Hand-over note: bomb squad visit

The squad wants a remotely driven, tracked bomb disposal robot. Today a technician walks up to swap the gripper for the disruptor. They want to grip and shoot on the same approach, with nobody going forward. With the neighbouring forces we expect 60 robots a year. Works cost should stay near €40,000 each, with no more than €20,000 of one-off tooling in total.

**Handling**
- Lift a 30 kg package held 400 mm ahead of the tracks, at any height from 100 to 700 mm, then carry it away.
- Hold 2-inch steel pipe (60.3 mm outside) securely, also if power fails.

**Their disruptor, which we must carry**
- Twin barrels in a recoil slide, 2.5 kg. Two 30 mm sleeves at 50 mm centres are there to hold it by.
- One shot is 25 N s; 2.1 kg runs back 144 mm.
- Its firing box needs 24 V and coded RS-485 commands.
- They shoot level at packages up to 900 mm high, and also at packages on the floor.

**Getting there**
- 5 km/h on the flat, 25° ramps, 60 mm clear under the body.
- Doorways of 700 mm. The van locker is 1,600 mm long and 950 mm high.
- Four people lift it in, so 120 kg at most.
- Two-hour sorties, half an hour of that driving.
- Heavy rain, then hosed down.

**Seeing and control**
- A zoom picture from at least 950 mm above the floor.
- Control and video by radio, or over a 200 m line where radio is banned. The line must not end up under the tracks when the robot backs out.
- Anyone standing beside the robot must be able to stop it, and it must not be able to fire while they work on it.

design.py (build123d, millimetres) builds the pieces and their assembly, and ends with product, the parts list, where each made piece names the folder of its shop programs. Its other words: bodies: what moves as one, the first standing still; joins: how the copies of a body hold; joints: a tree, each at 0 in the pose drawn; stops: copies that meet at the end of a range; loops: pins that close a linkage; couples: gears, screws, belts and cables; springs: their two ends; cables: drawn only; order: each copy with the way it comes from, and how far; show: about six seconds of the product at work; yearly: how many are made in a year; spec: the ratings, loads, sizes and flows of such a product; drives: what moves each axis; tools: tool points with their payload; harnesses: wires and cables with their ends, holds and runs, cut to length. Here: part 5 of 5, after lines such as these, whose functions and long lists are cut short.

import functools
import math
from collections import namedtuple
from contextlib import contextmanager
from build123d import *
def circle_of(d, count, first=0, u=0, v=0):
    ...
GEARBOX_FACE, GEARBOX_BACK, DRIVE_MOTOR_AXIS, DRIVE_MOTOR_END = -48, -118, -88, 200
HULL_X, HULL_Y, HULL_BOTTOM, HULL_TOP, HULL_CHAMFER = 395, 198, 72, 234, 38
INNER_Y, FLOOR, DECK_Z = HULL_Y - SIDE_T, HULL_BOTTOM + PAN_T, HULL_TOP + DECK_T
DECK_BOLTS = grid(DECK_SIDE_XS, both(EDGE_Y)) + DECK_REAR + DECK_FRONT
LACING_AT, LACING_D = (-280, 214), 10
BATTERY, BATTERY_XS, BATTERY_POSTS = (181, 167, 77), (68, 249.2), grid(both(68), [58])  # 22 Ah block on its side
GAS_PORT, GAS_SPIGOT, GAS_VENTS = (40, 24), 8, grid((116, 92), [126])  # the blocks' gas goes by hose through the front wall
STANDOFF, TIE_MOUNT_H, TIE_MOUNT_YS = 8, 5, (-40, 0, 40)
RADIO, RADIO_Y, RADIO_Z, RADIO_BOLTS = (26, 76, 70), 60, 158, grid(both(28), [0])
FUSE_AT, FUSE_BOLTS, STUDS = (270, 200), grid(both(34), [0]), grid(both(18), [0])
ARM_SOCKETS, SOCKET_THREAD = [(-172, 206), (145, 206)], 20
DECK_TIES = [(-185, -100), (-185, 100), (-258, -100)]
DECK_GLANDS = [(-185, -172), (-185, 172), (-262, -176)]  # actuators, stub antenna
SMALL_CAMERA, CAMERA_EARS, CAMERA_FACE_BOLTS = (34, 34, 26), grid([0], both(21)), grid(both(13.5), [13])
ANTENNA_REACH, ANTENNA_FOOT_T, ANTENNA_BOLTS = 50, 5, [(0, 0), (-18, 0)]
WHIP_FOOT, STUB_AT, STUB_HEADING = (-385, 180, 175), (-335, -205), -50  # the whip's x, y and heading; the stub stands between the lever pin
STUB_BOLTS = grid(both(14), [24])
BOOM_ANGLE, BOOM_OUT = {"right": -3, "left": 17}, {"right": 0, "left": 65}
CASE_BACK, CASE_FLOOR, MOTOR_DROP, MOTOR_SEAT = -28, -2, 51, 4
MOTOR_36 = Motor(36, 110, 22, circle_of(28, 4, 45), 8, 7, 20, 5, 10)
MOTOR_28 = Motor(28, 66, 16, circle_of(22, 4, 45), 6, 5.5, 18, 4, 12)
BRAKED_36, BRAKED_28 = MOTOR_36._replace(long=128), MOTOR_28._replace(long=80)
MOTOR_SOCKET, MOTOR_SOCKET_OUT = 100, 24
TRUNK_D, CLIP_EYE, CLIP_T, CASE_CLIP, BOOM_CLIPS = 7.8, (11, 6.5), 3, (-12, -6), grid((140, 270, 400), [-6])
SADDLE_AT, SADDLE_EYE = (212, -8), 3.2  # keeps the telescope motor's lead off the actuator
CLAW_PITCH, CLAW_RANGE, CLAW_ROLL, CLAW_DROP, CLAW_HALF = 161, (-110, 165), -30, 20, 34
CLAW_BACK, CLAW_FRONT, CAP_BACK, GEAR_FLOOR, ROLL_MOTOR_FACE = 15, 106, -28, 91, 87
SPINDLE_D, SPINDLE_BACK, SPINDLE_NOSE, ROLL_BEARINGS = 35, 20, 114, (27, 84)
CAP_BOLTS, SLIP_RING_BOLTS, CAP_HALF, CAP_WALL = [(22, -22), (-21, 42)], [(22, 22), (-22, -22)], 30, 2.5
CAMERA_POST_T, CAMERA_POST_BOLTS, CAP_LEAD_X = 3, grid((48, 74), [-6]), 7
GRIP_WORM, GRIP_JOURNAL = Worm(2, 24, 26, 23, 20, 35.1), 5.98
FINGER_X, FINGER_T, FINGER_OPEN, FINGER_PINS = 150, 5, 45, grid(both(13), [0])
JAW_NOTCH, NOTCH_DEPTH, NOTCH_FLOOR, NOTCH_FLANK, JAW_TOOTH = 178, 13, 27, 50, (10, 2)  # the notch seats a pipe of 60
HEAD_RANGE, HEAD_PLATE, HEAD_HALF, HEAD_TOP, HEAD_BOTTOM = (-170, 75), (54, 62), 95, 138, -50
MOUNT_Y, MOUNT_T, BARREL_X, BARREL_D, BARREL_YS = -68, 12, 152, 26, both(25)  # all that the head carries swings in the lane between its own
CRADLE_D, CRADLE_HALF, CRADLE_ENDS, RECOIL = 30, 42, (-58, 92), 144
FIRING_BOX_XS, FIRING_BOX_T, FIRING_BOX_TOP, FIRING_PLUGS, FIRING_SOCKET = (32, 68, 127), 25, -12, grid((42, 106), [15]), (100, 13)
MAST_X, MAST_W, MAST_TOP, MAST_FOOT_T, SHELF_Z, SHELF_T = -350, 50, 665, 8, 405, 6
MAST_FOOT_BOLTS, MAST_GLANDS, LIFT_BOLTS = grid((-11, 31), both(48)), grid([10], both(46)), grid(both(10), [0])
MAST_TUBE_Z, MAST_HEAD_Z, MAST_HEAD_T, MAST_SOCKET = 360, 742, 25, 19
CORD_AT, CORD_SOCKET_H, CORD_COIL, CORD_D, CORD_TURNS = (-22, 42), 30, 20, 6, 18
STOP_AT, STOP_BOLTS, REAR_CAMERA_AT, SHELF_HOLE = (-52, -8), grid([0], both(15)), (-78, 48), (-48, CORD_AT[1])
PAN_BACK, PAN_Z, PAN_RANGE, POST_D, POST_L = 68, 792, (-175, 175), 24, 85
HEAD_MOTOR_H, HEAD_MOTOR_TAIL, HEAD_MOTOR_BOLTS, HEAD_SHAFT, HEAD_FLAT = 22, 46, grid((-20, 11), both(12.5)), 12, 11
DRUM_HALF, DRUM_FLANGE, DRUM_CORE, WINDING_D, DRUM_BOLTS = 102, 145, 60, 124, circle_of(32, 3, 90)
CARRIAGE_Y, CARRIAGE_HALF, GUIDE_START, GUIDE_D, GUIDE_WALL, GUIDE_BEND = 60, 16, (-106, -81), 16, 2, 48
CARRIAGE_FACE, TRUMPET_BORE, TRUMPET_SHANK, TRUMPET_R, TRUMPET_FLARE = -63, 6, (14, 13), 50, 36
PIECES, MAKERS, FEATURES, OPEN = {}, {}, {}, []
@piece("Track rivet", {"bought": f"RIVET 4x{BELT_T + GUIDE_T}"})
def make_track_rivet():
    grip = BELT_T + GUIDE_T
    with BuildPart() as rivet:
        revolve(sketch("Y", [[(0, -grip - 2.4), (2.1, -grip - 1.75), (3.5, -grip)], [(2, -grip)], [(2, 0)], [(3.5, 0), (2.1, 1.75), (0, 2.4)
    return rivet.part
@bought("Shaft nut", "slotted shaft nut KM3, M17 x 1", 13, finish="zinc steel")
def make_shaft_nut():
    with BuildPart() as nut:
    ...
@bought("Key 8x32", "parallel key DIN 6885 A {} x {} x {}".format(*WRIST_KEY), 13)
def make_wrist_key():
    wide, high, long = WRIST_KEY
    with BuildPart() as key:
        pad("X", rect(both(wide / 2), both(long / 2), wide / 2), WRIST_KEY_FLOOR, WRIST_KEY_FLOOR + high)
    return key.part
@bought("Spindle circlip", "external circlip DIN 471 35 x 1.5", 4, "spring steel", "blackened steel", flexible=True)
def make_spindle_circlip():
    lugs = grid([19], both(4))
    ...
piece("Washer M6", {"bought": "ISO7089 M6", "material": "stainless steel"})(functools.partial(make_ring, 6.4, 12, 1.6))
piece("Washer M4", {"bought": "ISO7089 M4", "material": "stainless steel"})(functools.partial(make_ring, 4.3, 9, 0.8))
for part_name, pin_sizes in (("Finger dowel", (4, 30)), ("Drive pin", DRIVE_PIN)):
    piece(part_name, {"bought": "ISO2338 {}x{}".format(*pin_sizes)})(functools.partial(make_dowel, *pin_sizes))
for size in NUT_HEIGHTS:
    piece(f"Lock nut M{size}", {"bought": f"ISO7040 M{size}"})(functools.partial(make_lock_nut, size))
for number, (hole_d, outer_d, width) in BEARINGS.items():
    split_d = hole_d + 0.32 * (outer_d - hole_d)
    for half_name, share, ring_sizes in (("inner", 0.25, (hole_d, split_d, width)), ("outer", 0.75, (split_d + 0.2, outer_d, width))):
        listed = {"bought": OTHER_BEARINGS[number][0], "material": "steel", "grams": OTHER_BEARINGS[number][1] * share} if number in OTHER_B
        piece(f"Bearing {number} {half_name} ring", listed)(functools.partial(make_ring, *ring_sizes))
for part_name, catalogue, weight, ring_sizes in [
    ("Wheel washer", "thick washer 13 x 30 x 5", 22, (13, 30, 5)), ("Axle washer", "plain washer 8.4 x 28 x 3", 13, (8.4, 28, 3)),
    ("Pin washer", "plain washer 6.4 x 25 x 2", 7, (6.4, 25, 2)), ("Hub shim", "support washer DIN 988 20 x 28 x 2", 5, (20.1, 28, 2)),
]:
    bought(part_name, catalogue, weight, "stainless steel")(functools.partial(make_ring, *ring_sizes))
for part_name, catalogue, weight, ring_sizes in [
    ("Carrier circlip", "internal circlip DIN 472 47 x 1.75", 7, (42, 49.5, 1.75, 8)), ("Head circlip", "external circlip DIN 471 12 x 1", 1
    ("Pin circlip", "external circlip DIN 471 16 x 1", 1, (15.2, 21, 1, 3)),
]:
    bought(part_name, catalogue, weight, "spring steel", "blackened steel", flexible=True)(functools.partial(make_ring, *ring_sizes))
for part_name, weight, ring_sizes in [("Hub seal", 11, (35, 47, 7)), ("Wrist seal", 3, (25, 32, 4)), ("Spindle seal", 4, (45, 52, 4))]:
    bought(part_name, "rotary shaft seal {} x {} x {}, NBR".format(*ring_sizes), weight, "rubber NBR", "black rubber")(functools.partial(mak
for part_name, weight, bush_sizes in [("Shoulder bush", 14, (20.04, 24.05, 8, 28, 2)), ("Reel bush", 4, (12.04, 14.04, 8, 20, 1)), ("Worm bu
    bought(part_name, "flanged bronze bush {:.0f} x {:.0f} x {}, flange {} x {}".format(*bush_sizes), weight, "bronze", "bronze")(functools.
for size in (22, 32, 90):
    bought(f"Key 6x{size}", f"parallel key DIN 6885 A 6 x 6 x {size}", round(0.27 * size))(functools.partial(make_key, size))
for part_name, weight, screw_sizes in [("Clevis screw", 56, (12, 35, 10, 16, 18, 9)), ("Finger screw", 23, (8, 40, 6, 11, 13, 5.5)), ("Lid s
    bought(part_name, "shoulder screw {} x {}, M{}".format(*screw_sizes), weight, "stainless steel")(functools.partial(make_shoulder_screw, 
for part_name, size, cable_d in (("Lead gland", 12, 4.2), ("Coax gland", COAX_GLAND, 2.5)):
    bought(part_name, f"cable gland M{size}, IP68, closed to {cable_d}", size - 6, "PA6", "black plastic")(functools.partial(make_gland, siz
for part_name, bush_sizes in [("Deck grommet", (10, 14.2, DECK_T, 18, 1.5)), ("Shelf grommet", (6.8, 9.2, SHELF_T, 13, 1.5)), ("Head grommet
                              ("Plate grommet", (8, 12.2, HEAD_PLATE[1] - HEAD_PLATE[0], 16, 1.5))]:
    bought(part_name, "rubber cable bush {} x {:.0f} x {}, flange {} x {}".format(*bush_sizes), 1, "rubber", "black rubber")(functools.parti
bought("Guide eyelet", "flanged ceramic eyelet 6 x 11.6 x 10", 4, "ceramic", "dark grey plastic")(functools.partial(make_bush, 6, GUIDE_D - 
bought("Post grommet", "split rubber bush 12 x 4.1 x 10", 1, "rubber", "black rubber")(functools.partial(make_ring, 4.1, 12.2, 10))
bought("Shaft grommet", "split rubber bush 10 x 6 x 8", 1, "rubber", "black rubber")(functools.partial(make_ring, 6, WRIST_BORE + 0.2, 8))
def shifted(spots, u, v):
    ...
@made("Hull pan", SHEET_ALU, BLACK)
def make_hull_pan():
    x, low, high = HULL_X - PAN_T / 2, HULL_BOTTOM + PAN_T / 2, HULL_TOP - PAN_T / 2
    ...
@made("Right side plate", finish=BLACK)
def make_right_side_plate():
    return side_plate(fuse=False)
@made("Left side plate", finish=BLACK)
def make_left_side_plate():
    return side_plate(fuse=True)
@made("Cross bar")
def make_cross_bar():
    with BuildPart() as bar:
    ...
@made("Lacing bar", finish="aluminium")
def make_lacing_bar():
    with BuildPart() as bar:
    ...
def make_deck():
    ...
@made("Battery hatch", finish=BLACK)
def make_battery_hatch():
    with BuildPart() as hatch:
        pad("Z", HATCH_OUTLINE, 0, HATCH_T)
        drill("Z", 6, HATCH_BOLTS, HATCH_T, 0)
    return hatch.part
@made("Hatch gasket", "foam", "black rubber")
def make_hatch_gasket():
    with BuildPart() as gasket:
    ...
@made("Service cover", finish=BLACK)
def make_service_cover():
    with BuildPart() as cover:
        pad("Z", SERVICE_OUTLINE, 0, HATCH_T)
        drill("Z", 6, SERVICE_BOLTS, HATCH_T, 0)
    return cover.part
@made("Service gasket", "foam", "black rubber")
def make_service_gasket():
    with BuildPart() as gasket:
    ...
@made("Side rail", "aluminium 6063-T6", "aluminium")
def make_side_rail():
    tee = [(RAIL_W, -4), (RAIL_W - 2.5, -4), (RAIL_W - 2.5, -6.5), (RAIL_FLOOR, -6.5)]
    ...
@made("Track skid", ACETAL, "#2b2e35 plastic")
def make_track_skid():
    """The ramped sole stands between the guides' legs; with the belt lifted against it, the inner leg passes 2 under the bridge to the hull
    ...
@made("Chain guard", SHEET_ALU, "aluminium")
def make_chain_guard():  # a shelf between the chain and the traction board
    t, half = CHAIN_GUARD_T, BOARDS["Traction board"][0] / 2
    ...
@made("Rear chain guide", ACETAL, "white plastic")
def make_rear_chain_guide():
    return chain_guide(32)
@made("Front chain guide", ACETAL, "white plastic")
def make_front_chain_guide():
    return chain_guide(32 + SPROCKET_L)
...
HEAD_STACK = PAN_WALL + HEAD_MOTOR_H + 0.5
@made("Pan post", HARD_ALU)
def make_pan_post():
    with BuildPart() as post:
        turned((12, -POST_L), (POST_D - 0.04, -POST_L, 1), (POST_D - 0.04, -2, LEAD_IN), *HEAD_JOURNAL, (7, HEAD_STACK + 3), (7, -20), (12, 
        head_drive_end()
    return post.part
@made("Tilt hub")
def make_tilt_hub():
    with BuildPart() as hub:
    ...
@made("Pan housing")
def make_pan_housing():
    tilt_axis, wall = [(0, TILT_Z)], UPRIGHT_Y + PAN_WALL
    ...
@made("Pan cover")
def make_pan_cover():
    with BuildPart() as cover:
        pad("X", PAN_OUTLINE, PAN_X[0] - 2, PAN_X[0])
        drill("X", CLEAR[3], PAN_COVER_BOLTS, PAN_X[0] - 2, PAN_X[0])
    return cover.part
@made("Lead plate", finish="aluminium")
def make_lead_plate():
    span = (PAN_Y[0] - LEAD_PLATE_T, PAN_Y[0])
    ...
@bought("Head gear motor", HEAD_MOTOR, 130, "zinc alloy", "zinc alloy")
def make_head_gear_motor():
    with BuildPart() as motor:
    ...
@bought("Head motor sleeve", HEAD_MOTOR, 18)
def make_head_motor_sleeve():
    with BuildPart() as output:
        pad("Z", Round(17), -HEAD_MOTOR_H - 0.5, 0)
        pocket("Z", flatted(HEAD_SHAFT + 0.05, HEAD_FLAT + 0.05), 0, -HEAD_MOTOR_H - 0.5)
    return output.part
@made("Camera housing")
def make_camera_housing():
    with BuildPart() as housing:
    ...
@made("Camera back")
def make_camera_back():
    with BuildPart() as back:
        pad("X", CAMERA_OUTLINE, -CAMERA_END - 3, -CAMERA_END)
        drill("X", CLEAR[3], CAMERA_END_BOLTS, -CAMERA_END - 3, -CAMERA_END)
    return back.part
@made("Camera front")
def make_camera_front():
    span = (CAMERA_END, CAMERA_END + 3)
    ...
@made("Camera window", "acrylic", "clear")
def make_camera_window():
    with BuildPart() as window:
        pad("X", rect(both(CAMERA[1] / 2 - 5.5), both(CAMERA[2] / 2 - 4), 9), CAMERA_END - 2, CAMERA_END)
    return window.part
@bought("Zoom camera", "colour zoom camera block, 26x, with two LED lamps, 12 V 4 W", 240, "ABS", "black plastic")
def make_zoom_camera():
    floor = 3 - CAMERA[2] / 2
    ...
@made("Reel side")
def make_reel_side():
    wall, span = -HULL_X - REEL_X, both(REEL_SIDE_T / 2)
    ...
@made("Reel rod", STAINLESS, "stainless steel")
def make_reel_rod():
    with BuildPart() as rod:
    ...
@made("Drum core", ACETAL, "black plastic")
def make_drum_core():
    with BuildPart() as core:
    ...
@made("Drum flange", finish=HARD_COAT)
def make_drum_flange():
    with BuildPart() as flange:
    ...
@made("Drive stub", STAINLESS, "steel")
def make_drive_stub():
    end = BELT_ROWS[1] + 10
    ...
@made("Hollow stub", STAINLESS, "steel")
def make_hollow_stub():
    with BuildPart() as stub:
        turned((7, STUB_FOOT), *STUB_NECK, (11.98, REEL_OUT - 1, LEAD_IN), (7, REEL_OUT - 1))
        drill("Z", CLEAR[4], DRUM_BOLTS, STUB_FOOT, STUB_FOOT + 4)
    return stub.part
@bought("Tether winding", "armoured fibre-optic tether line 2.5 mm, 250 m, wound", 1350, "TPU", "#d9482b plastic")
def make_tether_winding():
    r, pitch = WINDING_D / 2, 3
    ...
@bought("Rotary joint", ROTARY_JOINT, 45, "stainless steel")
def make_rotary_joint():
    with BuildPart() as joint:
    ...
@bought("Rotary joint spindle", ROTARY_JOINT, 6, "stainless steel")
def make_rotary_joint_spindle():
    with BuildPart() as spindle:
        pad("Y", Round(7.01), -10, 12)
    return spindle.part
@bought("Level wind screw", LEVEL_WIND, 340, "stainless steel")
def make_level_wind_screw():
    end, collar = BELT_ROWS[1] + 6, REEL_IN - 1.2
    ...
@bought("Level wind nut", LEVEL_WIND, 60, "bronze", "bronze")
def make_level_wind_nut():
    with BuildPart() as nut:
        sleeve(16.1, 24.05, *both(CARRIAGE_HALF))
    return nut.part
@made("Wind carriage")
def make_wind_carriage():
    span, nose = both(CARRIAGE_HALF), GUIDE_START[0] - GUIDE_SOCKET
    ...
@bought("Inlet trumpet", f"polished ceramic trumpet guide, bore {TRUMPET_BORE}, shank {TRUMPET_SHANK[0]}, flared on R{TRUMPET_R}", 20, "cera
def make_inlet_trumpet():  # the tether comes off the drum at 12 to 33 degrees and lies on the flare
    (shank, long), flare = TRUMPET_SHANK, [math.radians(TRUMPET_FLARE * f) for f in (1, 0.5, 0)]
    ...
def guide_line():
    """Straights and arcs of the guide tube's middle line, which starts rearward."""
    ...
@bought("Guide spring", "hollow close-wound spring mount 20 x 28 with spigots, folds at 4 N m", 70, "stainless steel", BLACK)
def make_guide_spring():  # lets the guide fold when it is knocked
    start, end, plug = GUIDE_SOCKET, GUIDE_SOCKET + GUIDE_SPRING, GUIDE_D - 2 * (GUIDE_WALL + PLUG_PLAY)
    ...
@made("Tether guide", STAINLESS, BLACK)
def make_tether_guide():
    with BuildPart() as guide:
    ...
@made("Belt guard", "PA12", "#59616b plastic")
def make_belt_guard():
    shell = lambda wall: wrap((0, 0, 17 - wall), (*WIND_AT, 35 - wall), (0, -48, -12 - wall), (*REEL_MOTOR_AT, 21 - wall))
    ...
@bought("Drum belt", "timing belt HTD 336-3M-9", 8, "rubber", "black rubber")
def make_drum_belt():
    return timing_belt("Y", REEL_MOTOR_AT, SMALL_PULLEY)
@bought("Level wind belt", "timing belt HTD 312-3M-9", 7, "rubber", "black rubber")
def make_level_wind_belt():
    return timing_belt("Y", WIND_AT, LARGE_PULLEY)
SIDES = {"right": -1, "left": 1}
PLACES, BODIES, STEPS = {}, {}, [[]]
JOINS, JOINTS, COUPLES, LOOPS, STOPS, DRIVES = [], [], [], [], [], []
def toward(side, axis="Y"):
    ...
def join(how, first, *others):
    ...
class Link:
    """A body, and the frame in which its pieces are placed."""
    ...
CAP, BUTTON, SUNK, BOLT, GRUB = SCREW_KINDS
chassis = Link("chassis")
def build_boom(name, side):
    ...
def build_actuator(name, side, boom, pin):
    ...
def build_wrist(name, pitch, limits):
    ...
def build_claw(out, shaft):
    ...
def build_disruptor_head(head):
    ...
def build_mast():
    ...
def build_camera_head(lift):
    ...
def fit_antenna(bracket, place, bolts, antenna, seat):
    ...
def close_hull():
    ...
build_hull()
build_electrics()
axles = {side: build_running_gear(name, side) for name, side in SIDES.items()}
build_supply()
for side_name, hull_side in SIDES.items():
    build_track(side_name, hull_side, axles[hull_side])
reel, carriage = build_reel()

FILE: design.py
with chassis.group("deck unit", "+Z"):
    join("glue", chassis.put(make_deck, None, Pos(0, 0, HULL_TOP)), *chassis.row(make_tie_mount, "-Z", DECK_TIES, HULL_TOP, spin=90))
    join("press", "Deck-1", *chassis.row("Deck grommet", "-Z", shifted(MAST_GLANDS, MAST_X, 0), HULL_TOP))
    chassis.row("Lead gland", "+Z", DECK_GLANDS[:2], DECK_Z)
    chassis.row("Coax gland", "+Z", DECK_GLANDS[2:], DECK_Z)
    booms = {name: build_boom(name, side) for name, side in SIDES.items()}
    actuators = {name: build_actuator(name, side, booms[name][0], booms[name][2]) for name, side in SIDES.items()}
    mast, lift = build_mast()
chassis.screws(BUTTON, 4, 16, "+Z", DECK_BOLTS, DECK_Z)
fit_antenna(make_antenna_bracket, Pos(*WHIP_FOOT[:2], DECK_Z) * Rot(0, 0, WHIP_FOOT[2]), ANTENNA_BOLTS, make_whip_antenna, Pos(ANTENNA_REACH, 0, 0))
fit_antenna(make_stub_antenna_bracket, Pos(*STUB_AT, DECK_Z), STUB_BOLTS, make_stub_antenna, Rot(0, 0, STUB_HEADING))
post, pan, camera = build_camera_head(lift)
right_wrist, *claw_pivot = build_wrist("right", CLAW_PITCH, CLAW_RANGE)
claw, roll = build_claw(*claw_pivot)
left_wrist, head, _ = build_wrist("left", -BOOM_ANGLE["left"], HEAD_RANGE)
build_disruptor_head(head)
close_hull()


# ---------------------------------------------------------------- wiring
BUS_PINS = ("VM", "GND", "GND", "+12V", "BUS_A", "CAM_12V", "VM", "GND", "VIDEO0", "RUN", "BUS_B", "ENABLE")
NODE_PINS, BRAKE_PINS, STOP_PINS = ("GND", "BUS_A", "BUS_B", "LIVE"), ("FUSED_VM", "BRAKE", "+5V", "GND", "ENC_A", "ENC_B"), ("STOP_12V", "RUN")
KEY_PINS, FIRING_PINS = ("KEY_VM", "KEYED_VM"), ("ARMED_VM", "GND", "FIRE_A", "FIRE_B")
Jacket = namedtuple("Jacket", "kind d")  # overall screens are bonded to the plugs' shells at the hull
ACTUATOR_CABLE = Jacket("{}x0.34 PTFE robot cable, thin wall", 4)
THIN_MOTOR_CABLE, THIN_CABLE = [Jacket(f"{{}}x{size} screened PTFE robot cable, thin wall", d) for size, d in ((0.14, 3.1), (0.08, 2.7))]
FIRING_CABLE = Jacket("{}x0.08 screened PTFE robot cable, two twisted pairs", 2.8)
VIDEO_CABLE, ZOOM_CABLE = [Jacket(f"{count}x0.08 PTFE robot cable with a 75 ohm micro-coax", d) for count, d in ((2, 2.5), (3, 2.7))]
MICRO_COAX = Jacket("75 ohm PTFE micro-coax", 1.3)
MOTOR_CABLE, SIGNAL_CABLE, DATA_CABLE = Jacket("{}x0.14 PTFE cable", 4.1), Jacket("{}x0.14 screened cable", 4), Jacket("{}x0.14 screened cable", 5)
HARNESSES = []
CUTS = {  # free lengths, run by run
    "Battery link": [82], "Fuse lead": [179], "Switch lead": [124], "Supply lead": [147, 181, 195], "Return lead": [111], "Charge plus": [129], "Charge minus": [178, 181, 104],
    "Gas hose 1": [128, 165], "Gas hose 2": [100],
    "Bus jumper 1": [50], "Bus jumper 2": [55], "Bus jumper 3": [55], "Bus jumper 4": [55], "Radio port": [75], "Fibre port": [75], "Arming key": [170],
    "Right traction supply": [280], "Right traction bus": [205], "Right drive motor": [140], "Right drive brake": [130],
    "Left traction supply": [175], "Left traction bus": [205], "Left drive motor": [140], "Left drive brake": [130],
    "Front camera": [120, 190, 220], "Stub antenna": [125, 105, 145], "Whip antenna": [70, 280], "Fibre pigtail": [245], "Fibre patch": [130], "Reel motor": [50, 250],
    "Stop loop": [185, 165], "Mast actuator": [195], "Mast": [85, 75, 80], "Mast inside": [130, 55, 53, 56, 60], "Camera head": [105, 175, 45, 45, 245, 40],
    "Right actuator": [215, 105, 170], "Right arm": [275, 160, 135, 135, 110, 700, 104, 100, 150, 14, 410, 46, 46, 80, 116], "Right arm inside": [150, 200, 70, 65, 70, 75, 140], "Grip motor": [46],
    "Left actuator": [215, 105, 220], "Left arm": [270, 160, 135, 135, 110, 700, 104, 100, 150, 500, 120, 75], "Left arm inside": [125, 170, 70, 65, 145, 150],
}


def channel_pins(k):
    return (f"M{k}A", f"M{k}B", "+5V", "GND", f"S{k}A", f"S{k}B")


def camera_pins(k):
    """A fused supply and its return, then the coax's core and its screen."""
    return (f"CAM{k}_12V", "GND") + ("ZOOM",) * (k == 4) + (f"VIDEO{k}", "GND")


def link_pins(link):
    return (f"{link}_12V", "GND", f"{link}_TX", f"{link}_RX", f"{link}_VIDEO", "GND")


def of(copy):
    name, index = copy.rsplit("-", 1)
    return Link(chassis.body, PLACES[name][int(index) - 1])


def cores(nets, amps):
    """Pin, net, colour and current of each wire of a plug."""
    for pin, net in enumerate(nets, 1):
        if net in ("+5V", "GND") and "+5V" in nets:
            yield pin, net, "black" if net == "GND" else "brown", 0.2
        elif net.endswith(("VM", "12V", "GND", "BRAKE", "RUN", "LIVE")) or net[0] == "M":
            yield pin, net, {"12V": "orange", "GND": "black", "RUN": "yellow"}.get(net[-3:], "blue" if "B" in net else "red"), amps
        else:
            yield pin, net, "yellow" if "VIDEO" in net else "white" if net.endswith(("A", "TX")) else "green", 0.02


class Harness:
    """Ends and holds are given in the coordinates of the piece that carries them."""

    def __init__(self, name, after):
        self.cuts, self.taken = iter(CUTS.get(name, [])), 0
        self.entry = {"name": name, "after": after, "ends": {}, "holds": {}, "runs": [], "wires": [], "cables": []}
        HARNESSES.append(self.entry)

    def plug(self, key, board, ref, **more):
        self.entry["ends"][key] = {"board": board, "ref": ref, "keyed": "numbered sleeve and lead length", **more}
        return key

    def end(self, key, copy, by, at, out, row=None, **more):
        self.entry["ends"][key] = {"on": copy, "by": by, "at": of(copy).at(*at), "out": of(copy).way(out), **({"row": of(copy).way(row)} if row else {}), **more}
        return key

    def hold(self, key, link, at, along, **how):
        self.entry["holds"][key] = {"at": link.at(*at), "along": link.way(along), **how}
        return key

    def gland(self, copy):
        return self.hold("gland", of(copy), (0, 0, 6), "+Z", by=copy)

    def tie(self, key, mount, d):
        return self.hold(key, of(f"Tie mount-{mount}"), (0, 0, TIE_MOUNT_H + d / 2 + 0.1), "+X", tie=f"Tie mount-{mount}")

    def clip(self, key, copy, along="+X"):
        return self.hold(key, of(copy), (0, *CLIP_EYE), along, by=copy)

    def run(self, *stations, **how):
        via = []
        for station in stations[:-1]:
            via += [station, next(self.cuts, 0)] if isinstance(station, str) else [list(station)]
        self.entry["runs"].append({"via": via + [stations[-1]], **how})

    def cable(self, kind, d, a, b, **more):
        self.entry["cables"].append({"kind": kind, "d": d, "from": a, "to": b, **more})

    def wires(self, a, b, nets, amps, size, taken=0, first=0):
        """Single wires of a size, or the cores of one jacket; at each end they follow the pins that are taken."""
        if isinstance(size, Jacket):
            self.cable(size.kind.format(len(nets)), size.d, a, b, cores=[[net, str(first + pin), str(taken + pin), colour, load] for pin, net, colour, load in cores(nets, amps)])
        else:
            self.entry["wires"] += [[net, f"{a}.{first + pin}", f"{b}.{taken + pin}", f"{size} {colour}", load] for pin, net, colour, load in cores(nets, amps)]

    def motor(self, end, board, channel, amps, size):
        plug = self.plug(f"{end}_plug", board, f"J{channel}", fitted_in_place=True)
        self.wires(plug, end, channel_pins(channel), amps, size)
        return plug

    def bulkhead(self, copy, sizes, plug, after):
        """This harness plugs into the socket, whose own leads go on inside the hull."""
        self.inside = Harness(self.entry["name"] + " inside", after)
        self.inside.end("wall", copy, "lead", (0, 0, -sizes[1]), "-Z")
        self.end("wall", copy, plug, (0, 0, sizes[2]), "+Z", keyed="shell key of its own", fitted_in_place=True)
        return self.inside

    def through(self, end, board, ref, nets, amps, size, key=None, taken=0):
        """One cable from a board to the bulkhead, and one from there to the end."""
        plug = self.inside.plug(key or end, board, ref, fitted_in_place=True)
        self.inside.wires(plug, "wall", nets, amps, size, self.taken)
        self.wires("wall", end, nets, amps, size, taken, self.taken)
        self.taken += len(nets)
        return plug


CONTROLLER, POWER, MAST_BOARD = "Controller board-1", "Power board-1", "Axis board-1"
HULL_OPEN, ARMS_ON = "Lacing bar-1", "Barrel clamp-4"
CAMERA_BACK = (-SMALL_CAMERA[0] / 2, 0, SMALL_CAMERA[2] / 2)


def wire_supply():
    upright_lug = {"by": "ring M5", "out": [0, 0, 1]}

    def post(h, battery, k, out, stacked=0):
        return h.end(f"post{battery}", f"Battery-{battery}", "ring M5", (BATTERY_POSTS[k][0], BATTERY[1] / 2 + 6 + stacked, BATTERY_POSTS[k][1]), out, "+Y")

    def stud(h, k, copy, z):
        return h.end(copy[:4].lower(), copy, "ring M5", (*STUDS[k], z), toward(2 * k - 1, "X"), toward(z, "Z"))

    def lead(h, net, colour, *stations, size="AWG6", amps=62, pin=1):
        h.run(*stations, dressed=True)
        h.entry["wires"].append([net, f"{stations[0]}.{pin}", f"{stations[-1]}.1", f"{size} silicone {colour}", amps])

    lead(h := Harness("Battery link", HULL_OPEN), "MID", "blue", post(h, 1, 1, "+Z"), (138, 93, 172), (179, 93, 172), post(h, 2, 0, "+Z"))
    lead(h := Harness("Fuse lead", HULL_OPEN), "PLUS", "red", post(h, 2, 1, (-1, 0, 1)), (280, 96, 172), (215, 125, 200), (215, 171, 200), stud(h, 0, "Fuse holder-1", 16))
    lead(h := Harness("Switch lead", HULL_OPEN), "FUSED", "red", stud(h, 1, "Fuse holder-1", 16), (358, 171, 197), stud(h, 1, "Main switch-1", -28))
    h = Harness("Supply lead", HULL_OPEN)
    ties = [h.tie(f"tie{k}", k, 7.3) for k in (5, 2)]
    lead(h, "VBAT", "red", stud(h, 0, "Main switch-1", -28), (358, 0, 188), (295, 0, 164), *ties, (0, -15, 168), (-54, -64, 164), h.plug("power", POWER, "J1", **upright_lug))
    lead(h := Harness("Return lead", HULL_OPEN), "GND", "black", post(h, 1, 0, (-1, 0, 1)), (-34, 88, 164), (-62, 78, 156), h.plug("power", POWER, "J2", **upright_lug))
    h = Harness("Charge plus", HULL_OPEN)
    lead(h, "FUSED", "red", h.end("socket", "Charge socket-1", "lead", (4, 0, -CHARGE_SOCKET[1]), "-Z"), (345, 138, 172), (318, 146, 205), (296, 160, 226),
         h.end("fuse", "Fuse holder-1", "ring M5", (*STUDS[1], 19), "+Y", "+Z"), size="AWG16", amps=8)
    h = Harness("Charge minus", HULL_OPEN)
    lead(h, "GND", "black", h.end("socket", "Charge socket-1", "lead", (-4, 0, -CHARGE_SOCKET[1]), "-Z"), (352, 112, 164), (330, 50, 166),
         *[h.tie(f"tie{k}", k, 3) for k in (6, 3)], (34, 58, 170), (32, 88, 168), post(h, 1, 0, (1, 0, 1), stacked=3), size="AWG16", amps=8, pin=2)
    for k in (1, 2):
        h = Harness(f"Gas hose {k}", HULL_OPEN)
        ties = [h.tie("tie", 7, 6)] if k == 1 else []
        h.run(h.end("block", f"Battery-{k}", "fitting", (GAS_PORT[0] + GAS_SPIGOT, BATTERY[1] / 2 + GAS_SPIGOT, GAS_PORT[1]), "+X"), *ties, h.end("vent", f"Gas vent-{k}", "fitting", (0, 0, -GAS_VENT[1]), "-Z"))
        h.cable("PVC hose 6x4", 6, "block", "vent")
    boards = [(POWER, "J7"), *[(f"Axis board-{k}", ref) for k in (3, 2, 1) for ref in ("J6", "J7")], (CONTROLLER, "J6")]
    for k in range(4):
        h = Harness(f"Bus jumper {k + 1}", HULL_OPEN)
        h.run(h.plug("out", *boards[2 * k]), h.plug("in", *boards[2 * k + 1]))
        h.wires("out", "in", BUS_PINS, 4, "AWG22 PTFE")


def wire_traction(name, side):
    k = (3 + side) // 2
    board, motor = f"Traction board-{k}", f"Drive gear motor-{k}"
    sided = lambda *points: [(x, side * y, z) for x, y, z in points]
    h = Harness(f"{name.title()} traction supply", HULL_OPEN)
    h.run(h.plug("power", POWER, f"J{k + 2}"), *([(-62, 40, 172), (-24, -80, 200)] if side < 0 else [(-46, 66, 170), (-16, 110, 200)]), h.plug("bridge", board, "J1"))
    h.wires("power", "bridge", ("GND", f"V{name.upper()}>VM"), 27, "AWG12 silicone")
    h = Harness(f"{name.title()} traction bus", HULL_OPEN)
    h.run(h.plug("power", POWER, f"J{k + 4}"), *sided((-92, 74, 174), (-138, 118, 202)), h.plug("bridge", board, "J3"))
    h.wires("power", "bridge", NODE_PINS, 0.1, SIGNAL_CABLE)
    for title, drop, ref, points, nets, amps, size in (("motor", 12, "J2", [(-62, 112, 132), (-62, 122, 182)], ("MA", "MB"), 27, "AWG12 silicone"), ("brake", -16, "J4", [(-78, 112, 178), (-104, 132, 200)], BRAKE_PINS, 0.5, MOTOR_CABLE)):
        h = Harness(f"{name.title()} drive {title}", HULL_OPEN)
        h.run(h.end("motor", motor, "lead", (DRIVE_MOTOR_END, side * drop, DRIVE_MOTOR_AXIS), "+X"), *sided(*points), h.plug("bridge", board, ref))
        h.wires("bridge", "motor", nets, amps, size)


def wire_links():
    for title, copy, ref, y in (("Radio", "Radio-1", "J7", 20), ("Fibre", "Fibre converter-1", "J8", -20)):
        h = Harness(f"{title} port", HULL_OPEN)
        h.run(h.end("unit", copy, "JST XH 6", (RADIO[0], y, 0), "+X", "+Y"), h.plug("controller", CONTROLLER, ref))
        h.wires("controller", "unit", link_pins(title.upper()), 0.7, DATA_CABLE)
    h = Harness("Front camera", HULL_OPEN)
    ties = [h.tie(f"tie{k}", k, VIDEO_CABLE.d) for k in (4, 1)]
    h.run(h.end("camera", "Small camera-1", "lead", CAMERA_BACK, "-X"), *ties, (-20, -44, 160), (-90, -46, 150), h.plug("power", POWER, "J8"))
    h.wires("power", "camera", camera_pins(0), 0.1, VIDEO_CABLE)
    for title, at, out, outside, gland, inside, y in (
        ("Stub antenna", (0, 10, 22), "+Y", [(-292, -186, 296), (-268, -177, 290)], 2, [(-261, -152, 213), "tie", (-270, -62, 200), (-318, -66, 184)], -8),
        ("Whip antenna", (0, 0, -6), "-Z", [(-436, 178, 216)], 1, [(-358, 162, 202), (-340, 110, 195), (-322, 20, 172), (-328, -20, 180)], 30),
    ):
        h = Harness(title, ARMS_ON)
        if "tie" in inside:
            h.tie("tie", 10, 2.5)
        h.run(h.end("antenna", f"{title}-1", "lead", at, out), *outside, h.gland(f"Coax gland-{gland}"), *inside, h.end("radio", "Radio-1", "SMA", (RADIO[0], y, 25), "+X", fitted_in_place=True))
        h.cable("RG316 coax", 2.5, "antenna", "radio")
    h = Harness("Fibre pigtail", "@reel unit")
    h.run(h.end("joint", "Rotary joint-1", "lead", (0, 24, 0), "+Y"), (-502, 182, 292), (-484, 124, 248), (-474, 94, 222), h.end("coupler", "Fibre coupler-1", "LC", (0, 0, 10), "+Z"))
    h.cable("black fibre", 2, "joint", "coupler")
    h = Harness("Fibre patch", HULL_OPEN)
    h.run(h.end("coupler", "Fibre coupler-1", "LC", (0, 0, -6), "-Z"), (-324, 85, 206), (-298, 56, 192), h.end("converter", "Fibre converter-1", "LC", (RADIO[0], -32, 20), "+X"))
    h.cable("fibre", 2, "coupler", "converter")
    h = Harness("Reel motor", "@reel unit")
    h.end("reel", "Reel gear motor-1", "M8 6", (0, 0, -MOTOR_36.long), "-Z", amps=2)
    h.run("reel", h.gland("Lead gland-1"), (-350, 62, 200), (-290, 42, 190), (-262, -4, 165), h.motor("reel", MAST_BOARD, 3, 2, MOTOR_CABLE))

def wire_mast():
    def cups(socket):
        return {str(pin): of(socket).at(-8.5, y, z) for pin, (y, z) in enumerate(circle_of(6.4, 10, 0, 0, 14) + circle_of(2.8, 5, 0, 0, 14), 1)}

    h = Harness("Stop loop", ARMS_ON)
    h.run(h.end("stop", "Stop box-1", "lead", (0, 0, 0), "-Z"), (-385, -42, 335), h.gland("Lead gland-4"), h.plug("controller", CONTROLLER, "J5", fitted_in_place=True))
    h.wires("controller", "stop", STOP_PINS, 0.35, Jacket("{}x0.25 cable", 4))
    h = Harness("Mast actuator", ARMS_ON)
    h.run(h.end("lift", "Mast actuator-1", "lead", (0, 0, 0), "-Z"), (-335, -12, 205), (-275, -26, 175), h.motor("lift", MAST_BOARD, 2, 1, MOTOR_CABLE))
    h = Harness("Mast", ARMS_ON)
    h.end("cord", "Cord socket-1", "solder", (-8.5, 0, 14), "-X", pins=cups("Cord socket-1"))
    h.hold("fork", chassis, (-388, 46, 352), (1, 0, -1))
    inside = h.bulkhead("Mast socket-1", MAST_PLUG_SOCKET, "push-pull 19", ARMS_ON)
    inside.hold("fan", chassis, (-292, 6, 152), (1, -0.5, -1.5))
    h.run("cord", mast.at(*SHELF_HOLE, SHELF_Z - 3), "fork", cover="braid")
    h.run(h.end("rear", "Small camera-2", "lead", (0, 0, 0), "-Z"), "fork", cover="braid")
    h.run("fork", "wall", cover="braid")
    inside.run("wall", (-334, 42, 190), "fan", cover="braid")
    inside.run("fan", h.through("rear", CONTROLLER, "J3", camera_pins(3), 0.1, VIDEO_CABLE))
    head_nets, used = {"pan": channel_pins(4)[:5], "tilt": channel_pins(5)[:5], "zoom": camera_pins(4)}, 0
    upper = Harness("Camera head", "@camera head")
    for (key, nets), socket in zip(head_nets.items(), ((MAST_BOARD, "J4"), (MAST_BOARD, "J5"), (CONTROLLER, "J4"))):
        inside.run("fan", h.through("cord", *socket, nets, 0.35, ZOOM_CABLE if key == "zoom" else THIN_CABLE, key, used))
        plain = len(nets) - 2 * (key == "zoom")
        upper.wires(key, "cord", nets[:plain], 0.35, "AWG28 PTFE", used)
        if nets[plain:]:
            upper.wires(key, "cord", nets[plain:], 0.02, MICRO_COAX, used + plain, plain)
        used += len(nets)
    h = upper
    h.tie("tie", 11, 3.5)
    h.hold("post", post, (0, 0, 5 - POST_L), "+Z", by="Post grommet-1")
    h.run(h.end("cord", "Cord socket-2", "solder", (-8.5, 0, 14), "-X", pins=cups("Cord socket-2")), post.at(12, 36, -POST_L), post.at(3, 16, -POST_L - 22), "post", post.at(z=HEAD_STACK), pan.at(5, 16, 41), "tie", cover="braid")
    h.run("tie", pan.at(6, 64, 26), h.end("pan", "Head gear motor-1", "lead", (-HEAD_MOTOR_TAIL, 0, -HEAD_MOTOR_H / 2), "-X"))
    h.run("tie", pan.at(6, 62, 42), h.end("tilt", "Head gear motor-2", "lead", (-HEAD_MOTOR_TAIL, 0, -HEAD_MOTOR_H / 2), "-X"))
    h.end("zoom", "Zoom camera-1", "JST SH 5", (-25, -14, 0), "-Y", "+Z", fitted_in_place=True)
    h.run("tie", pan.at(12, -2, 37), pan.at(0, -32, 27), pan.at(0, -54, 26), pan.at(0, -92, 66), h.gland("Coax gland-3"), cover="sleeve")
    h.run("gland", "zoom")


def wire_arm(name, side, wrist, board, after):
    """The actuator's lead, and the trunk as far as the wrist."""
    k, (shoulder, telescope, pitch), boom = (3 + side) // 2, (1, 2, 3), booms[name][0]
    h, case = Harness(f"{name.title()} actuator", ARMS_ON), f"Actuator housing-{k}"
    h.run(h.end("actuator", case, "lead", (118, 0, 34), "+X"), (-150, side * 190, 366), (-180, side * 190, 320), h.gland(f"Lead gland-{1 + k}"), (-185, side * 148, 210), h.tie("tie", 7 + k, 4), (-185, side * 25 - 20, 200),
          h.motor("actuator", board, shoulder, 3.3, ACTUATOR_CABLE))
    h, socket_y = Harness(f"{name.title()} arm", after), ARM_SOCKETS[k - 1][0]
    inside = h.bulkhead(f"Arm socket-{k}", ARM_SOCKET, "push-pull 30", HULL_OPEN)
    inside.hold("bar", chassis, (LACING_AT[0] + LACING_D / 2 + 3.4, side * 80, LACING_AT[1]), toward(-side), tie="Lacing bar-1")
    inside.hold("fan", of(board), (-32, -10, 78), (1, 0, -1.5))
    chain = f"{name.title()} energy chain-1"
    clips = [h.clip(f"clip{n}", f"Cable clip-{4 * k + n - 4}") for n in (1, 2, 3, 4)]
    inside.run("fan", "bar", (-285, socket_y - side * 12, 210), "wall", cover="braid")
    h.run("wall", (-472, socket_y, 240), (-458, socket_y, 290), (-412, side * 140, 345), *clips,
          *[of(chain).at(x, y, CLIP_EYE[1]) for x, y in ((12, -19), (28, -4), (14, CLIP_EYE[0]))], h.clip("fixed", chain, "-X"), cover="braid")
    h.run("fixed", *[of(chain).at(-200, CLIP_EYE[0], CLIP_EYE[1] + z) for z in (0, 2 * CHAIN_R)], h.clip("moving", f"Energy chain moving run-{k}", "-X"), cover="braid", chain=True)
    h.end("telescope", f"Belt gear motor-{k}", "M8 6", (0, 0, -BRAKED_36.long), "-Z", fitted_in_place=True, amps=2)
    h.hold("side", of(f"Saddle clip-{k}"), (0, 0, SADDLE_EYE), "+X", by=f"Saddle clip-{k}")
    h.run("clip2", boom.at(194, -28, 30), "side", boom.at(196, -8, -MOTOR_DROP), "telescope", cover="braid")
    h.end("wrist", f"Wrist gear motor-{k}", "M8 6", (MOTOR_SOCKET_OUT, 0, -MOTOR_SOCKET), "+X", fitted_in_place=True, amps=2)
    h.run("moving", wrist.at(-140, 12 + side * 16, 99), wrist.at(-154, side * 50, 96), wrist.at(-154, side * 74, 72), "wrist", cover="braid")
    for end, channel in (("telescope", telescope), ("wrist", pitch)):
        inside.run("fan", h.through(end, board, f"J{channel}", channel_pins(channel), 2, THIN_MOTOR_CABLE))
    return h


def wire_claw():
    board = "Axis board-3"
    h = wire_arm("right", -1, right_wrist, board, "Cap grommet-1")
    h.hold("shaft", of("Shaft grommet-1"), (0, 0, 4), "+Z", by="Shaft grommet-1")
    h.run("shaft", h.hold("cap", claw, (-1, -18.1, CLAW_DROP), (-1, 6, 0)), cover="braid")
    h.run("moving", *[right_wrist.at(*p) for p in ((-90, 0, 110), (-22, -68, 86), (0, -92, 30), (0, -58, 0), (0, 20, 0))], "shaft", cover="braid")
    h.run("cap", claw.at(-12, -4, 26), h.end("roll", "Claw gear motor-1", "JST PH 6", (0, 0, -BRAKED_28.long), "-Z", "+X", fitted_in_place=True))
    h.run("cap", claw.at(-17, -6, 12), h.end("grip", "Slip ring stator-1", "solder", (CLAW_BACK - 14, 0, 0), "-X", "+Y", pitch=2))
    h.run("cap", claw.at(-8, 10, 8), claw.at(-2, 8, -12), h.hold("grommet", claw, (CAP_LEAD_X, 0, CAP_WALL / 2 - CAP_HALF), "-Z", by="Cap grommet-1"),
          claw.at(8, 0, -83), claw.at(28, 0, -111), h.end("camera", "Small camera-3", "lead", CAMERA_BACK, "-X"))
    for end, channel in (("roll", 4), ("grip", 5)):
        h.inside.run("fan", h.through(end, board, f"J{channel}", channel_pins(channel), 0.7, THIN_CABLE))
    h.inside.run("bar", h.through("camera", CONTROLLER, "J1", camera_pins(1), 0.1, VIDEO_CABLE))
    h = Harness("Grip motor", "Grip gear motor-1")
    h.run(h.end("ring", "Slip ring rotor-1", "solder", (SPINDLE_BACK + 3, 0, 0), "+X", "+Y", pitch=2), roll.at(30, 0, 8), roll.at(33, 9, 0), roll.at(37, 0, -8), h.end("grip", "Grip gear motor-1", "lead", (0, 0, -MOTOR_28.long), "-Z"))
    h.wires("ring", "grip", channel_pins(5), 0.7, "AWG28 PTFE")


def wire_disruptor():
    board = "Axis board-2"
    h = wire_arm("left", 1, left_wrist, board, ARMS_ON)
    h.run("moving", *[left_wrist.at(*p) for p in ((-90, 22, 118), (-22, 72, 90), (0, 92, 30), (0, 58, 0), (0, -56, 0))], head.at(26, -83, 0), h.clip("head", "Small cable clip-1"), cover="braid")
    h.run("head", head.at(98, -87, 18), head.at(100, MOUNT_Y, 36), h.end("firing", "Firing box-1", "M8 4", (*FIRING_SOCKET, FIRING_BOX_TOP), "+Z", fitted_in_place=True), cover="sleeve")
    h.run("head", head.at(94, MOUNT_Y, 12), h.end("camera", "Small camera-4", "lead", CAMERA_BACK, "-X"), cover="sleeve")
    h.inside.run("bar", h.through("firing", CONTROLLER, "J10", FIRING_PINS, 0.2, FIRING_CABLE))
    h.inside.run("bar", h.through("camera", CONTROLLER, "J2", camera_pins(2), 0.1, VIDEO_CABLE))
    h = Harness("Arming key", HULL_OPEN)
    h.run(h.end("key", "Arming switch-1", "lead", (0, 0, -ARMING_SWITCH[1]), "-Z"), (-358, -140, 146), (-357, -90, 135), (-335, -58, 135), h.plug("controller", CONTROLLER, "J9"))
    h.wires("controller", "key", KEY_PINS, 0.2, THIN_CABLE)


wire_supply()
for side_name, hull_side in SIDES.items():
    wire_traction(side_name, hull_side)
wire_links()
wire_mast()
wire_claw()
wire_disruptor()

def copies(name):
    return [place * MAKERS[name]() for place in PLACES[name]]


if __name__ == "__main__":
    assembly = Compound(children=[
        *copies("Hull pan"),  # Hull pan
        *copies("Right side plate"),  # Right side plate
        *copies("Left side plate"),  # Left side plate
        *copies("Track skid"),  # Track skid
        *copies("Cap screw M6x30"),  # Cap screw M6x30
        *copies("Tow eye"),  # Tow eye
        *copies("Lock nut M8"),  # Lock nut M8
        *copies("Board tray"),  # Board tray
        *copies("Button screw M4x10"),  # Button screw M4x10
        *copies("Battery frame"),  # Battery frame
        *copies("Battery liner"),  # Battery liner
        *copies("Vent plug"),  # Vent plug
        *copies("Gas vent"),  # Gas vent
        *copies("Radio"),  # Radio
        *copies("Button screw M4x12"),  # Button screw M4x12
        *copies("Fibre converter"),  # Fibre converter
        *copies("Bearing carrier"),  # Bearing carrier
        *copies("Bearing 6204 inner ring"),  # Bearing 6204 inner ring
        *copies("Bearing 6204 outer ring"),  # Bearing 6204 outer ring
        *copies("Axle spacer"),  # Axle spacer
        *copies("Carrier circlip"),  # Carrier circlip
        *copies("Hub seal"),  # Hub seal
        *copies("Washer M6"),  # Washer M6
        *copies("Cap screw M6x16"),  # Cap screw M6x16
        *copies("Drive axle"),  # Drive axle
        *copies("Key 6x90"),  # Key 6x90
        *copies("Hub shim"),  # Hub shim
        *copies("Key 6x22"),  # Key 6x22
        *copies("Sprocket"),  # Sprocket
        *copies("Idler axle"),  # Idler axle
        *copies("Key 6x32"),  # Key 6x32
        *copies("Sprocket spacer"),  # Sprocket spacer
        *copies("Rear chain guide"),  # Rear chain guide
        *copies("Button screw M5x20"),  # Button screw M5x20
        *copies("Roller chain"),  # Roller chain
        *copies("Front chain guide"),  # Front chain guide
        *copies("Motor post"),  # Motor post
        *copies("Drive gear motor"),  # Drive gear motor
        *copies("Drive output sleeve"),  # Drive output sleeve
        *copies("Cap screw M6x60"),  # Cap screw M6x60
        *copies("Axle washer"),  # Axle washer
        *copies("Hex bolt M8x16"),  # Hex bolt M8x16
        *copies("Standoff"),  # Standoff
        *copies("Controller board"),  # Controller board
        *copies("Button screw M3x6"),  # Button screw M3x6
        *copies("Axis board"),  # Axis board
        *copies("Power board"),  # Power board
        *copies("Chain guard"),  # Chain guard
        *copies("Button screw M3x8"),  # Button screw M3x8
        *copies("Heat block"),  # Heat block
        *copies("Countersunk screw M3x14"),  # Countersunk screw M3x14
        *copies("Gap pad"),  # Gap pad
        *copies("Traction board"),  # Traction board
        *copies("Fuse holder"),  # Fuse holder
        *copies("Cap screw M4x12"),  # Cap screw M4x12
        *copies("Main switch"),  # Main switch
        *copies("Small camera"),  # Small camera
        *copies("Button screw M3x10"),  # Button screw M3x10
        *copies("Battery"),  # Battery
        *copies("Strap pad"),  # Strap pad
        *copies("Battery strap"),  # Battery strap
        *copies("Tie mount"),  # Tie mount
        *copies("Washer M4"),  # Washer M4
        *copies("Button screw M4x8"),  # Button screw M4x8
        *copies("Arm socket"),  # Arm socket
        *copies("Arming switch"),  # Arming switch
        *copies("Lead gland"),  # Lead gland
        *copies("Fibre coupler"),  # Fibre coupler
        *copies("Coax gland"),  # Coax gland
        *copies("Charge socket"),  # Charge socket
        *copies("Cross bar"),  # Cross bar
        *copies("Lacing bar"),  # Lacing bar
        *copies("Countersunk screw M4x16"),  # Countersunk screw M4x16
        *copies("Side rail"),  # Side rail
        *copies("Wheel hub"),  # Wheel hub
        *copies("Wheel washer"),  # Wheel washer
        *copies("Lock nut M12"),  # Lock nut M12
        *copies("Track carcass"),  # Track carcass
        *copies("Track"),  # Track
        *copies("Backing strip"),  # Backing strip
        *copies("Track guide"),  # Track guide
        *copies("Track rivet"),  # Track rivet
        *copies("Rim"),  # Rim
        *copies("Tyre"),  # Tyre
        *copies("Hex bolt M8x20"),  # Hex bolt M8x20
        *copies("Reel side"),  # Reel side
        *copies("Reel bush"),  # Reel bush
        *copies("Reel gear motor"),  # Reel gear motor
        *copies("Reel motor shaft"),  # Reel motor shaft
        *copies("Button screw M3x14"),  # Button screw M3x14
        *copies("Reel rod"),  # Reel rod
        *copies("Drum core"),  # Drum core
        *copies("Drum flange"),  # Drum flange
        *copies("Drive stub"),  # Drive stub
        *copies("Button screw M4x16"),  # Button screw M4x16
        *copies("Hollow stub"),  # Hollow stub
        *copies("Tether winding"),  # Tether winding
        *copies("Wind carriage"),  # Wind carriage
        *copies("Level wind nut"),  # Level wind nut
        *copies("Level wind screw"),  # Level wind screw
        *copies("Inlet trumpet"),  # Inlet trumpet
        *copies("Guide spring"),  # Guide spring
        *copies("Tether guide"),  # Tether guide
        *copies("Guide eyelet"),  # Guide eyelet
        *copies("Set screw M5x8"),  # Set screw M5x8
        *copies("Button screw M5x16"),  # Button screw M5x16
        *copies("Rotary joint"),  # Rotary joint
        *copies("Rotary joint spindle"),  # Rotary joint spindle
        *copies("Slip pulley"),  # Slip pulley
        *copies("Set screw M4x5"),  # Set screw M4x5
        *copies("Small pulley"),  # Small pulley
        *copies("Large pulley"),  # Large pulley
        *copies("Drum belt"),  # Drum belt
        *copies("Level wind belt"),  # Level wind belt
        *copies("Belt guard"),  # Belt guard
        *copies("Cap screw M4x45"),  # Cap screw M4x45
        *copies("Cap screw M5x16"),  # Cap screw M5x16
        *copies("Deck"),  # Deck
        *copies("Deck grommet"),  # Deck grommet
        *copies("Belt case"),  # Belt case
        *copies("Bearing 708 inner ring"),  # Bearing 708 inner ring
        *copies("Bearing 708 outer ring"),  # Bearing 708 outer ring
        *copies("Bearing retainer"),  # Bearing retainer
        *copies("Lead nut"),  # Lead nut
        *copies("Lead screw"),  # Lead screw
        *copies("Slide tube"),  # Slide tube
        *copies("Boom piston"),  # Boom piston
        *copies("Drive pin"),  # Drive pin
        *copies("Belt gear motor"),  # Belt gear motor
        *copies("Belt motor shaft"),  # Belt motor shaft
        *copies("Button screw M3x12"),  # Button screw M3x12
        *copies("Telescope belt"),  # Telescope belt
        *copies("Belt case cover"),  # Belt case cover
        *copies("Boom"),  # Boom
        *copies("Lever plate"),  # Lever plate
        *copies("Shoulder bush"),  # Shoulder bush
        *copies("Boom nose"),  # Boom nose
        *copies("Lever pin"),  # Lever pin
        *copies("Pin washer"),  # Pin washer
        *copies("Button screw M6x10"),  # Button screw M6x10
        *copies("Cable clip"),  # Cable clip
        *copies("Saddle clip"),  # Saddle clip
        *copies("Outer cheek"),  # Outer cheek
        *copies("Trunnion"),  # Trunnion
        *copies("Button screw M5x12"),  # Button screw M5x12
        *copies("Inner cheek"),  # Inner cheek
        *copies("Cap screw M6x20"),  # Cap screw M6x20
        *copies("Actuator housing"),  # Actuator housing
        *copies("Actuator rod"),  # Actuator rod
        *copies("Actuator clevis"),  # Actuator clevis
        *copies("Clevis screw"),  # Clevis screw
        *copies("Pin circlip"),  # Pin circlip
        *copies("Mast foot"),  # Mast foot
        *copies("Mast column"),  # Mast column
        *copies("Mast shelf"),  # Mast shelf
        *copies("Shelf grommet"),  # Shelf grommet
        *copies("Mast actuator"),  # Mast actuator
        *copies("Mast actuator rod"),  # Mast actuator rod
        *copies("Cap screw M4x16"),  # Cap screw M4x16
        *copies("Mast tube"),  # Mast tube
        *copies("Mast piston"),  # Mast piston
        *copies("Countersunk screw M3x6"),  # Countersunk screw M3x6
        *copies("Mast nose"),  # Mast nose
        *copies("Mast head"),  # Mast head
        *copies("Cap screw M8x18"),  # Cap screw M8x18
        *copies("Wing screw"),  # Wing screw
        *copies("Cord socket"),  # Cord socket
        *copies("Coiled cord"),  # Coiled cord
        *copies("Stop box"),  # Stop box
        *copies("Stop button"),  # Stop button
        *copies("Button screw M4x14"),  # Button screw M4x14
        *copies("Mast socket"),  # Mast socket
        *copies("Cap screw M5x14"),  # Cap screw M5x14
        *copies("Antenna bracket"),  # Antenna bracket
        *copies("Whip antenna"),  # Whip antenna
        *copies("Stub antenna bracket"),  # Stub antenna bracket
        *copies("Stub antenna"),  # Stub antenna
        *copies("Pan housing"),  # Pan housing
        *copies("Lead plate"),  # Lead plate
        *copies("Head grommet"),  # Head grommet
        *copies("Bearing 6801 inner ring"),  # Bearing 6801 inner ring
        *copies("Bearing 6801 outer ring"),  # Bearing 6801 outer ring
        *copies("Head motor sleeve"),  # Head motor sleeve
        *copies("Head gear motor"),  # Head gear motor
        *copies("Pan post"),  # Pan post
        *copies("Post grommet"),  # Post grommet
        *copies("Head circlip"),  # Head circlip
        *copies("Camera housing"),  # Camera housing
        *copies("Zoom camera"),  # Zoom camera
        *copies("Camera front"),  # Camera front
        *copies("Camera window"),  # Camera window
        *copies("Tilt hub"),  # Tilt hub
        *copies("Set screw M6x8"),  # Set screw M6x8
        *copies("Camera back"),  # Camera back
        *copies("Pan cover"),  # Pan cover
        *copies("Tube socket"),  # Tube socket
        *copies("Left wrist side"),  # Left wrist side
        *copies("Bearing 6905 inner ring"),  # Bearing 6905 inner ring
        *copies("Bearing 6905 outer ring"),  # Bearing 6905 outer ring
        *copies("Wrist seal"),  # Wrist seal
        *copies("Wrist frame"),  # Wrist frame
        *copies("Bearing 7202 inner ring"),  # Bearing 7202 inner ring
        *copies("Bearing 7202 outer ring"),  # Bearing 7202 outer ring
        *copies("Wrist shaft"),  # Wrist shaft
        *copies("Key 8x32"),  # Key 8x32
        *copies("Wrist worm wheel"),  # Wrist worm wheel
        *copies("Wheel spacer"),  # Wheel spacer
        *copies("Right wrist side"),  # Right wrist side
        *copies("Countersunk screw M5x20"),  # Countersunk screw M5x20
        *copies("Wrist worm"),  # Wrist worm
        *copies("Worm shim"),  # Worm shim
        *copies("Worm cap"),  # Worm cap
        *copies("Motor adapter"),  # Motor adapter
        *copies("Wrist gear motor"),  # Wrist gear motor
        *copies("Wrist motor shaft"),  # Wrist motor shaft
        *copies("Right wrist motor cover"),  # Right wrist motor cover
        *copies("Threaded insert"),  # Threaded insert
        *copies("Cap screw M4x70"),  # Cap screw M4x70
        *copies("Countersunk screw M6x70"),  # Countersunk screw M6x70
        *copies("Right energy chain"),  # Right energy chain
        *copies("Energy chain moving run"),  # Energy chain moving run
        *copies("Shaft grommet"),  # Shaft grommet
        *copies("Claw housing"),  # Claw housing
        *copies("Claw gear motor"),  # Claw gear motor
        *copies("Claw motor shaft"),  # Claw motor shaft
        *copies("Bearing 6807 inner ring"),  # Bearing 6807 inner ring
        *copies("Bearing 6807 outer ring"),  # Bearing 6807 outer ring
        *copies("Roll spindle"),  # Roll spindle
        *copies("Grip gear motor"),  # Grip gear motor
        *copies("Grip motor shaft"),  # Grip motor shaft
        *copies("Bearing sleeve"),  # Bearing sleeve
        *copies("Spindle circlip"),  # Spindle circlip
        *copies("Roll pinion"),  # Roll pinion
        *copies("Claw cover"),  # Claw cover
        *copies("Spindle seal"),  # Spindle seal
        *copies("Slip ring stator"),  # Slip ring stator
        *copies("Slip ring rotor"),  # Slip ring rotor
        *copies("Thrust seat"),  # Thrust seat
        *copies("Thrust bearing seat ring"),  # Thrust bearing seat ring
        *copies("Thrust bearing shaft ring"),  # Thrust bearing shaft ring
        *copies("Grip worm"),  # Grip worm
        *copies("Palm"),  # Palm
        *copies("Worm bush"),  # Worm bush
        *copies("Finger wheel"),  # Finger wheel
        *copies("Finger dowel"),  # Finger dowel
        *copies("Finger plate"),  # Finger plate
        *copies("Jaw tip"),  # Jaw tip
        *copies("Finger screw"),  # Finger screw
        *copies("Camera post"),  # Camera post
        *copies("Claw cheek"),  # Claw cheek
        *copies("Shaft collar"),  # Shaft collar
        *copies("Shaft nut"),  # Shaft nut
        *copies("Cap grommet"),  # Cap grommet
        *copies("Claw cap"),  # Claw cap
        *copies("Cap screw M4x50"),  # Cap screw M4x50
        *copies("Left wrist motor cover"),  # Left wrist motor cover
        *copies("Left energy chain"),  # Left energy chain
        *copies("Head cheek"),  # Head cheek
        *copies("Head plate"),  # Head plate
        *copies("Plate grommet"),  # Plate grommet
        *copies("Button screw M5x8"),  # Button screw M5x8
        *copies("Disruptor mount"),  # Disruptor mount
        *copies("Small cable clip"),  # Small cable clip
        *copies("Cap screw M5x18"),  # Cap screw M5x18
        *copies("Firing box"),  # Firing box
        *copies("Button screw M4x20"),  # Button screw M4x20
        *copies("Barrel clamp"),  # Barrel clamp
        *copies("Disruptor cradle"),  # Disruptor cradle
        *copies("Disruptor barrels"),  # Disruptor barrels
        *copies("Disruptor damper"),  # Disruptor damper
        *copies("Cap screw M6x55"),  # Cap screw M6x55
        *copies("Service gasket"),  # Service gasket
        *copies("Service cover"),  # Service cover
        *copies("Lid screw"),  # Lid screw
        *copies("Hatch gasket"),  # Hatch gasket
        *copies("Battery hatch"),  # Battery hatch
    ])

guide = of("Tether guide-1")
guide_runs = [points for points in guide_line() if len(points) == 2]
tether = [[carriage.body, carriage.at(x, 0, z), carriage.way(way)] for x, z, way in ((0, -WINDING_D / 2 - 1.25, (-1, 0, -0.2)), (CARRIAGE_FACE - TRUMPET_SHANK[1], GUIDE_START[1], "-X"))]
tether += [[carriage.body, guide.at(*point), guide.way(points[1] - points[0])] for points in guide_runs for point in points]
tether += [[carriage.body, guide.at(*guide_runs[-1][1] + Vector(-120, 0, -30)), guide.way((-4, 0, -1))]]  # goes on to the operator
product = {
    "name": "Tracked bomb disposal robot",
    "yearly": 60,
    "pieces": PIECES,
    "bodies": BODIES,
    "joins": JOINS,
    "joints": JOINTS,
    "stops": STOPS,
    "loops": LOOPS,
    "couples": COUPLES,
    "drives": DRIVES,
    "tools": [{"on": "Palm-1", "at": roll.at(FINGER_X + JAW_NOTCH), "payload_kg": 30}],  # in the jaws' notches; lifted at any reach, but driven with only once the boom is drawn in
    "springs": [{"copy": "Coiled cord-1", "from": [mast.body, mast.at(*CORD_AT, SHELF_Z + CORD_SOCKET_H)], "to": [lift.body, lift.at(*CORD_AT, MAST_HEAD_Z - CORD_SOCKET_H)]}],  # a cable that stretches and carries nothing
    # Rails
    #   VBAT 24 V 62 A: two 22 Ah blocks, 80 A fuse, main switch, power board, on AWG6; the charge socket joins behind the fuse, ahead of the switch
    #   VSW: through the 80 A DC relays K1 and K2 in series; K2 closes 0.4 s late, after precharge; diodes lead braking current back to the blocks
    #   VRIGHT, VLEFT 24 V 27 A (54 A peak) each: from VSW through 40 A fuses and AWG12, to the traction boards; each brake has a 1 A fuse there
    #   VM 24 V 8 A: from VSW through a 10 A fuse and the bus jumpers, to the three axis boards
    #   ARMED_VM 24 V 0.2 A: from VM through a 0.5 A fuse, the arming key and the controller's arming relay, which shorts the line at rest
    #   +12V 2 A, loaded with 1.3 (controller, radio, fibre converter, coils): a converter ahead of the relays; each link and the stop loop has a resettable fuse
    #   CAM_12V 2 A, loaded with 0.7 (five cameras): a converter and input fuse of its own; each camera has a resettable fuse of 0.2 A, the zoom 0.5 A
    #   LIVE 12 V: there only while the stop loop is closed and the watchdog enables; it feeds both coils and lets the traction boards drive and release
    #   +5V 0.5 A, 1 A on the axis boards (logic, encoders, potentiometers, small brakes): a converter on each board
    # Loads
    #   drive motors 27 A: traction board J2, drive motor leads; their brakes and encoders: J4, drive brake leads
    #   axis board 3: J1 right actuator (its own lead); J2 telescope, J3 wrist, J4 roll, J5 grip through the slip ring (right arm)
    #   axis board 2: J1 left actuator (its own lead); J2 telescope, J3 wrist (left arm)
    #   axis board 1: J4 pan, J5 tilt (mast, coiled cord, camera head); J2 mast actuator, J3 reel motor (their own leads)
    #   J1 is limited to 3.6 A, J2 and J3 to 2.9 A, J4 and J5 to 1 A; each reads its encoder, angle sensor or potentiometer on the same plug
    #   telescopes and roll: pin 5 reads the absolute encoder, pin 6 releases the brake, which closes when VM goes
    #   cameras: claw, aim, rear and zoom on controller J1 to J4; front on power board J8; each video signal runs on its own coax; radio J7, fibre converter J8
    #   firing box: controller J10 (left arm), a plug that fits no other socket, on an RS-485 line and 60 V proof driver of its own; arming key: controller J9
    #   stop button: controller J5, stop loop; it takes LIVE away, as the watchdog does: the relays open, the bridges shut down and the spring brakes close
    "cables": [{"d": 2.5, "finish": "#d9482b plastic", "through": tether}],
    "harnesses": HARNESSES,
    "order": STEPS[0],
    "show": [
        {"move": {"right drive": 360, "left drive": 360, "reel": -1440, "mast": 180, "pan": -40, "tilt": 25, "left shoulder": 25}, "seconds": 1.5},
        {"move": {"right shoulder": 25, "right telescope": 280, "right wrist": -235, "claw roll": 30, "grip": 35, "pan": 0}, "seconds": 2},
        {"move": {"right shoulder": 10, "grip": 6}, "seconds": 1},
        {"move": {"right shoulder": 55, "right wrist": -200, "claw roll": 30}, "seconds": 1.5},
        {"move": {"left shoulder": 28, "left telescope": 220, "left wrist": -138, "tilt": 10}, "seconds": 1.5},
        {"move": {"recoil": 4 - RECOIL}, "seconds": 0.2},
        {"move": {"recoil": 0}, "seconds": 0.6},
    ],
    "spec": {
        "grams": 90000,
        "volts": 24,
        "loads": [{"on": "Jaw tip-1", "newtons": 295, "way": [0, 0, -1], "at": of("Jaw tip-1").at(JAW_NOTCH, 0, NOTCH_DEPTH - GRIP_WORM.centres)}],
    },
}
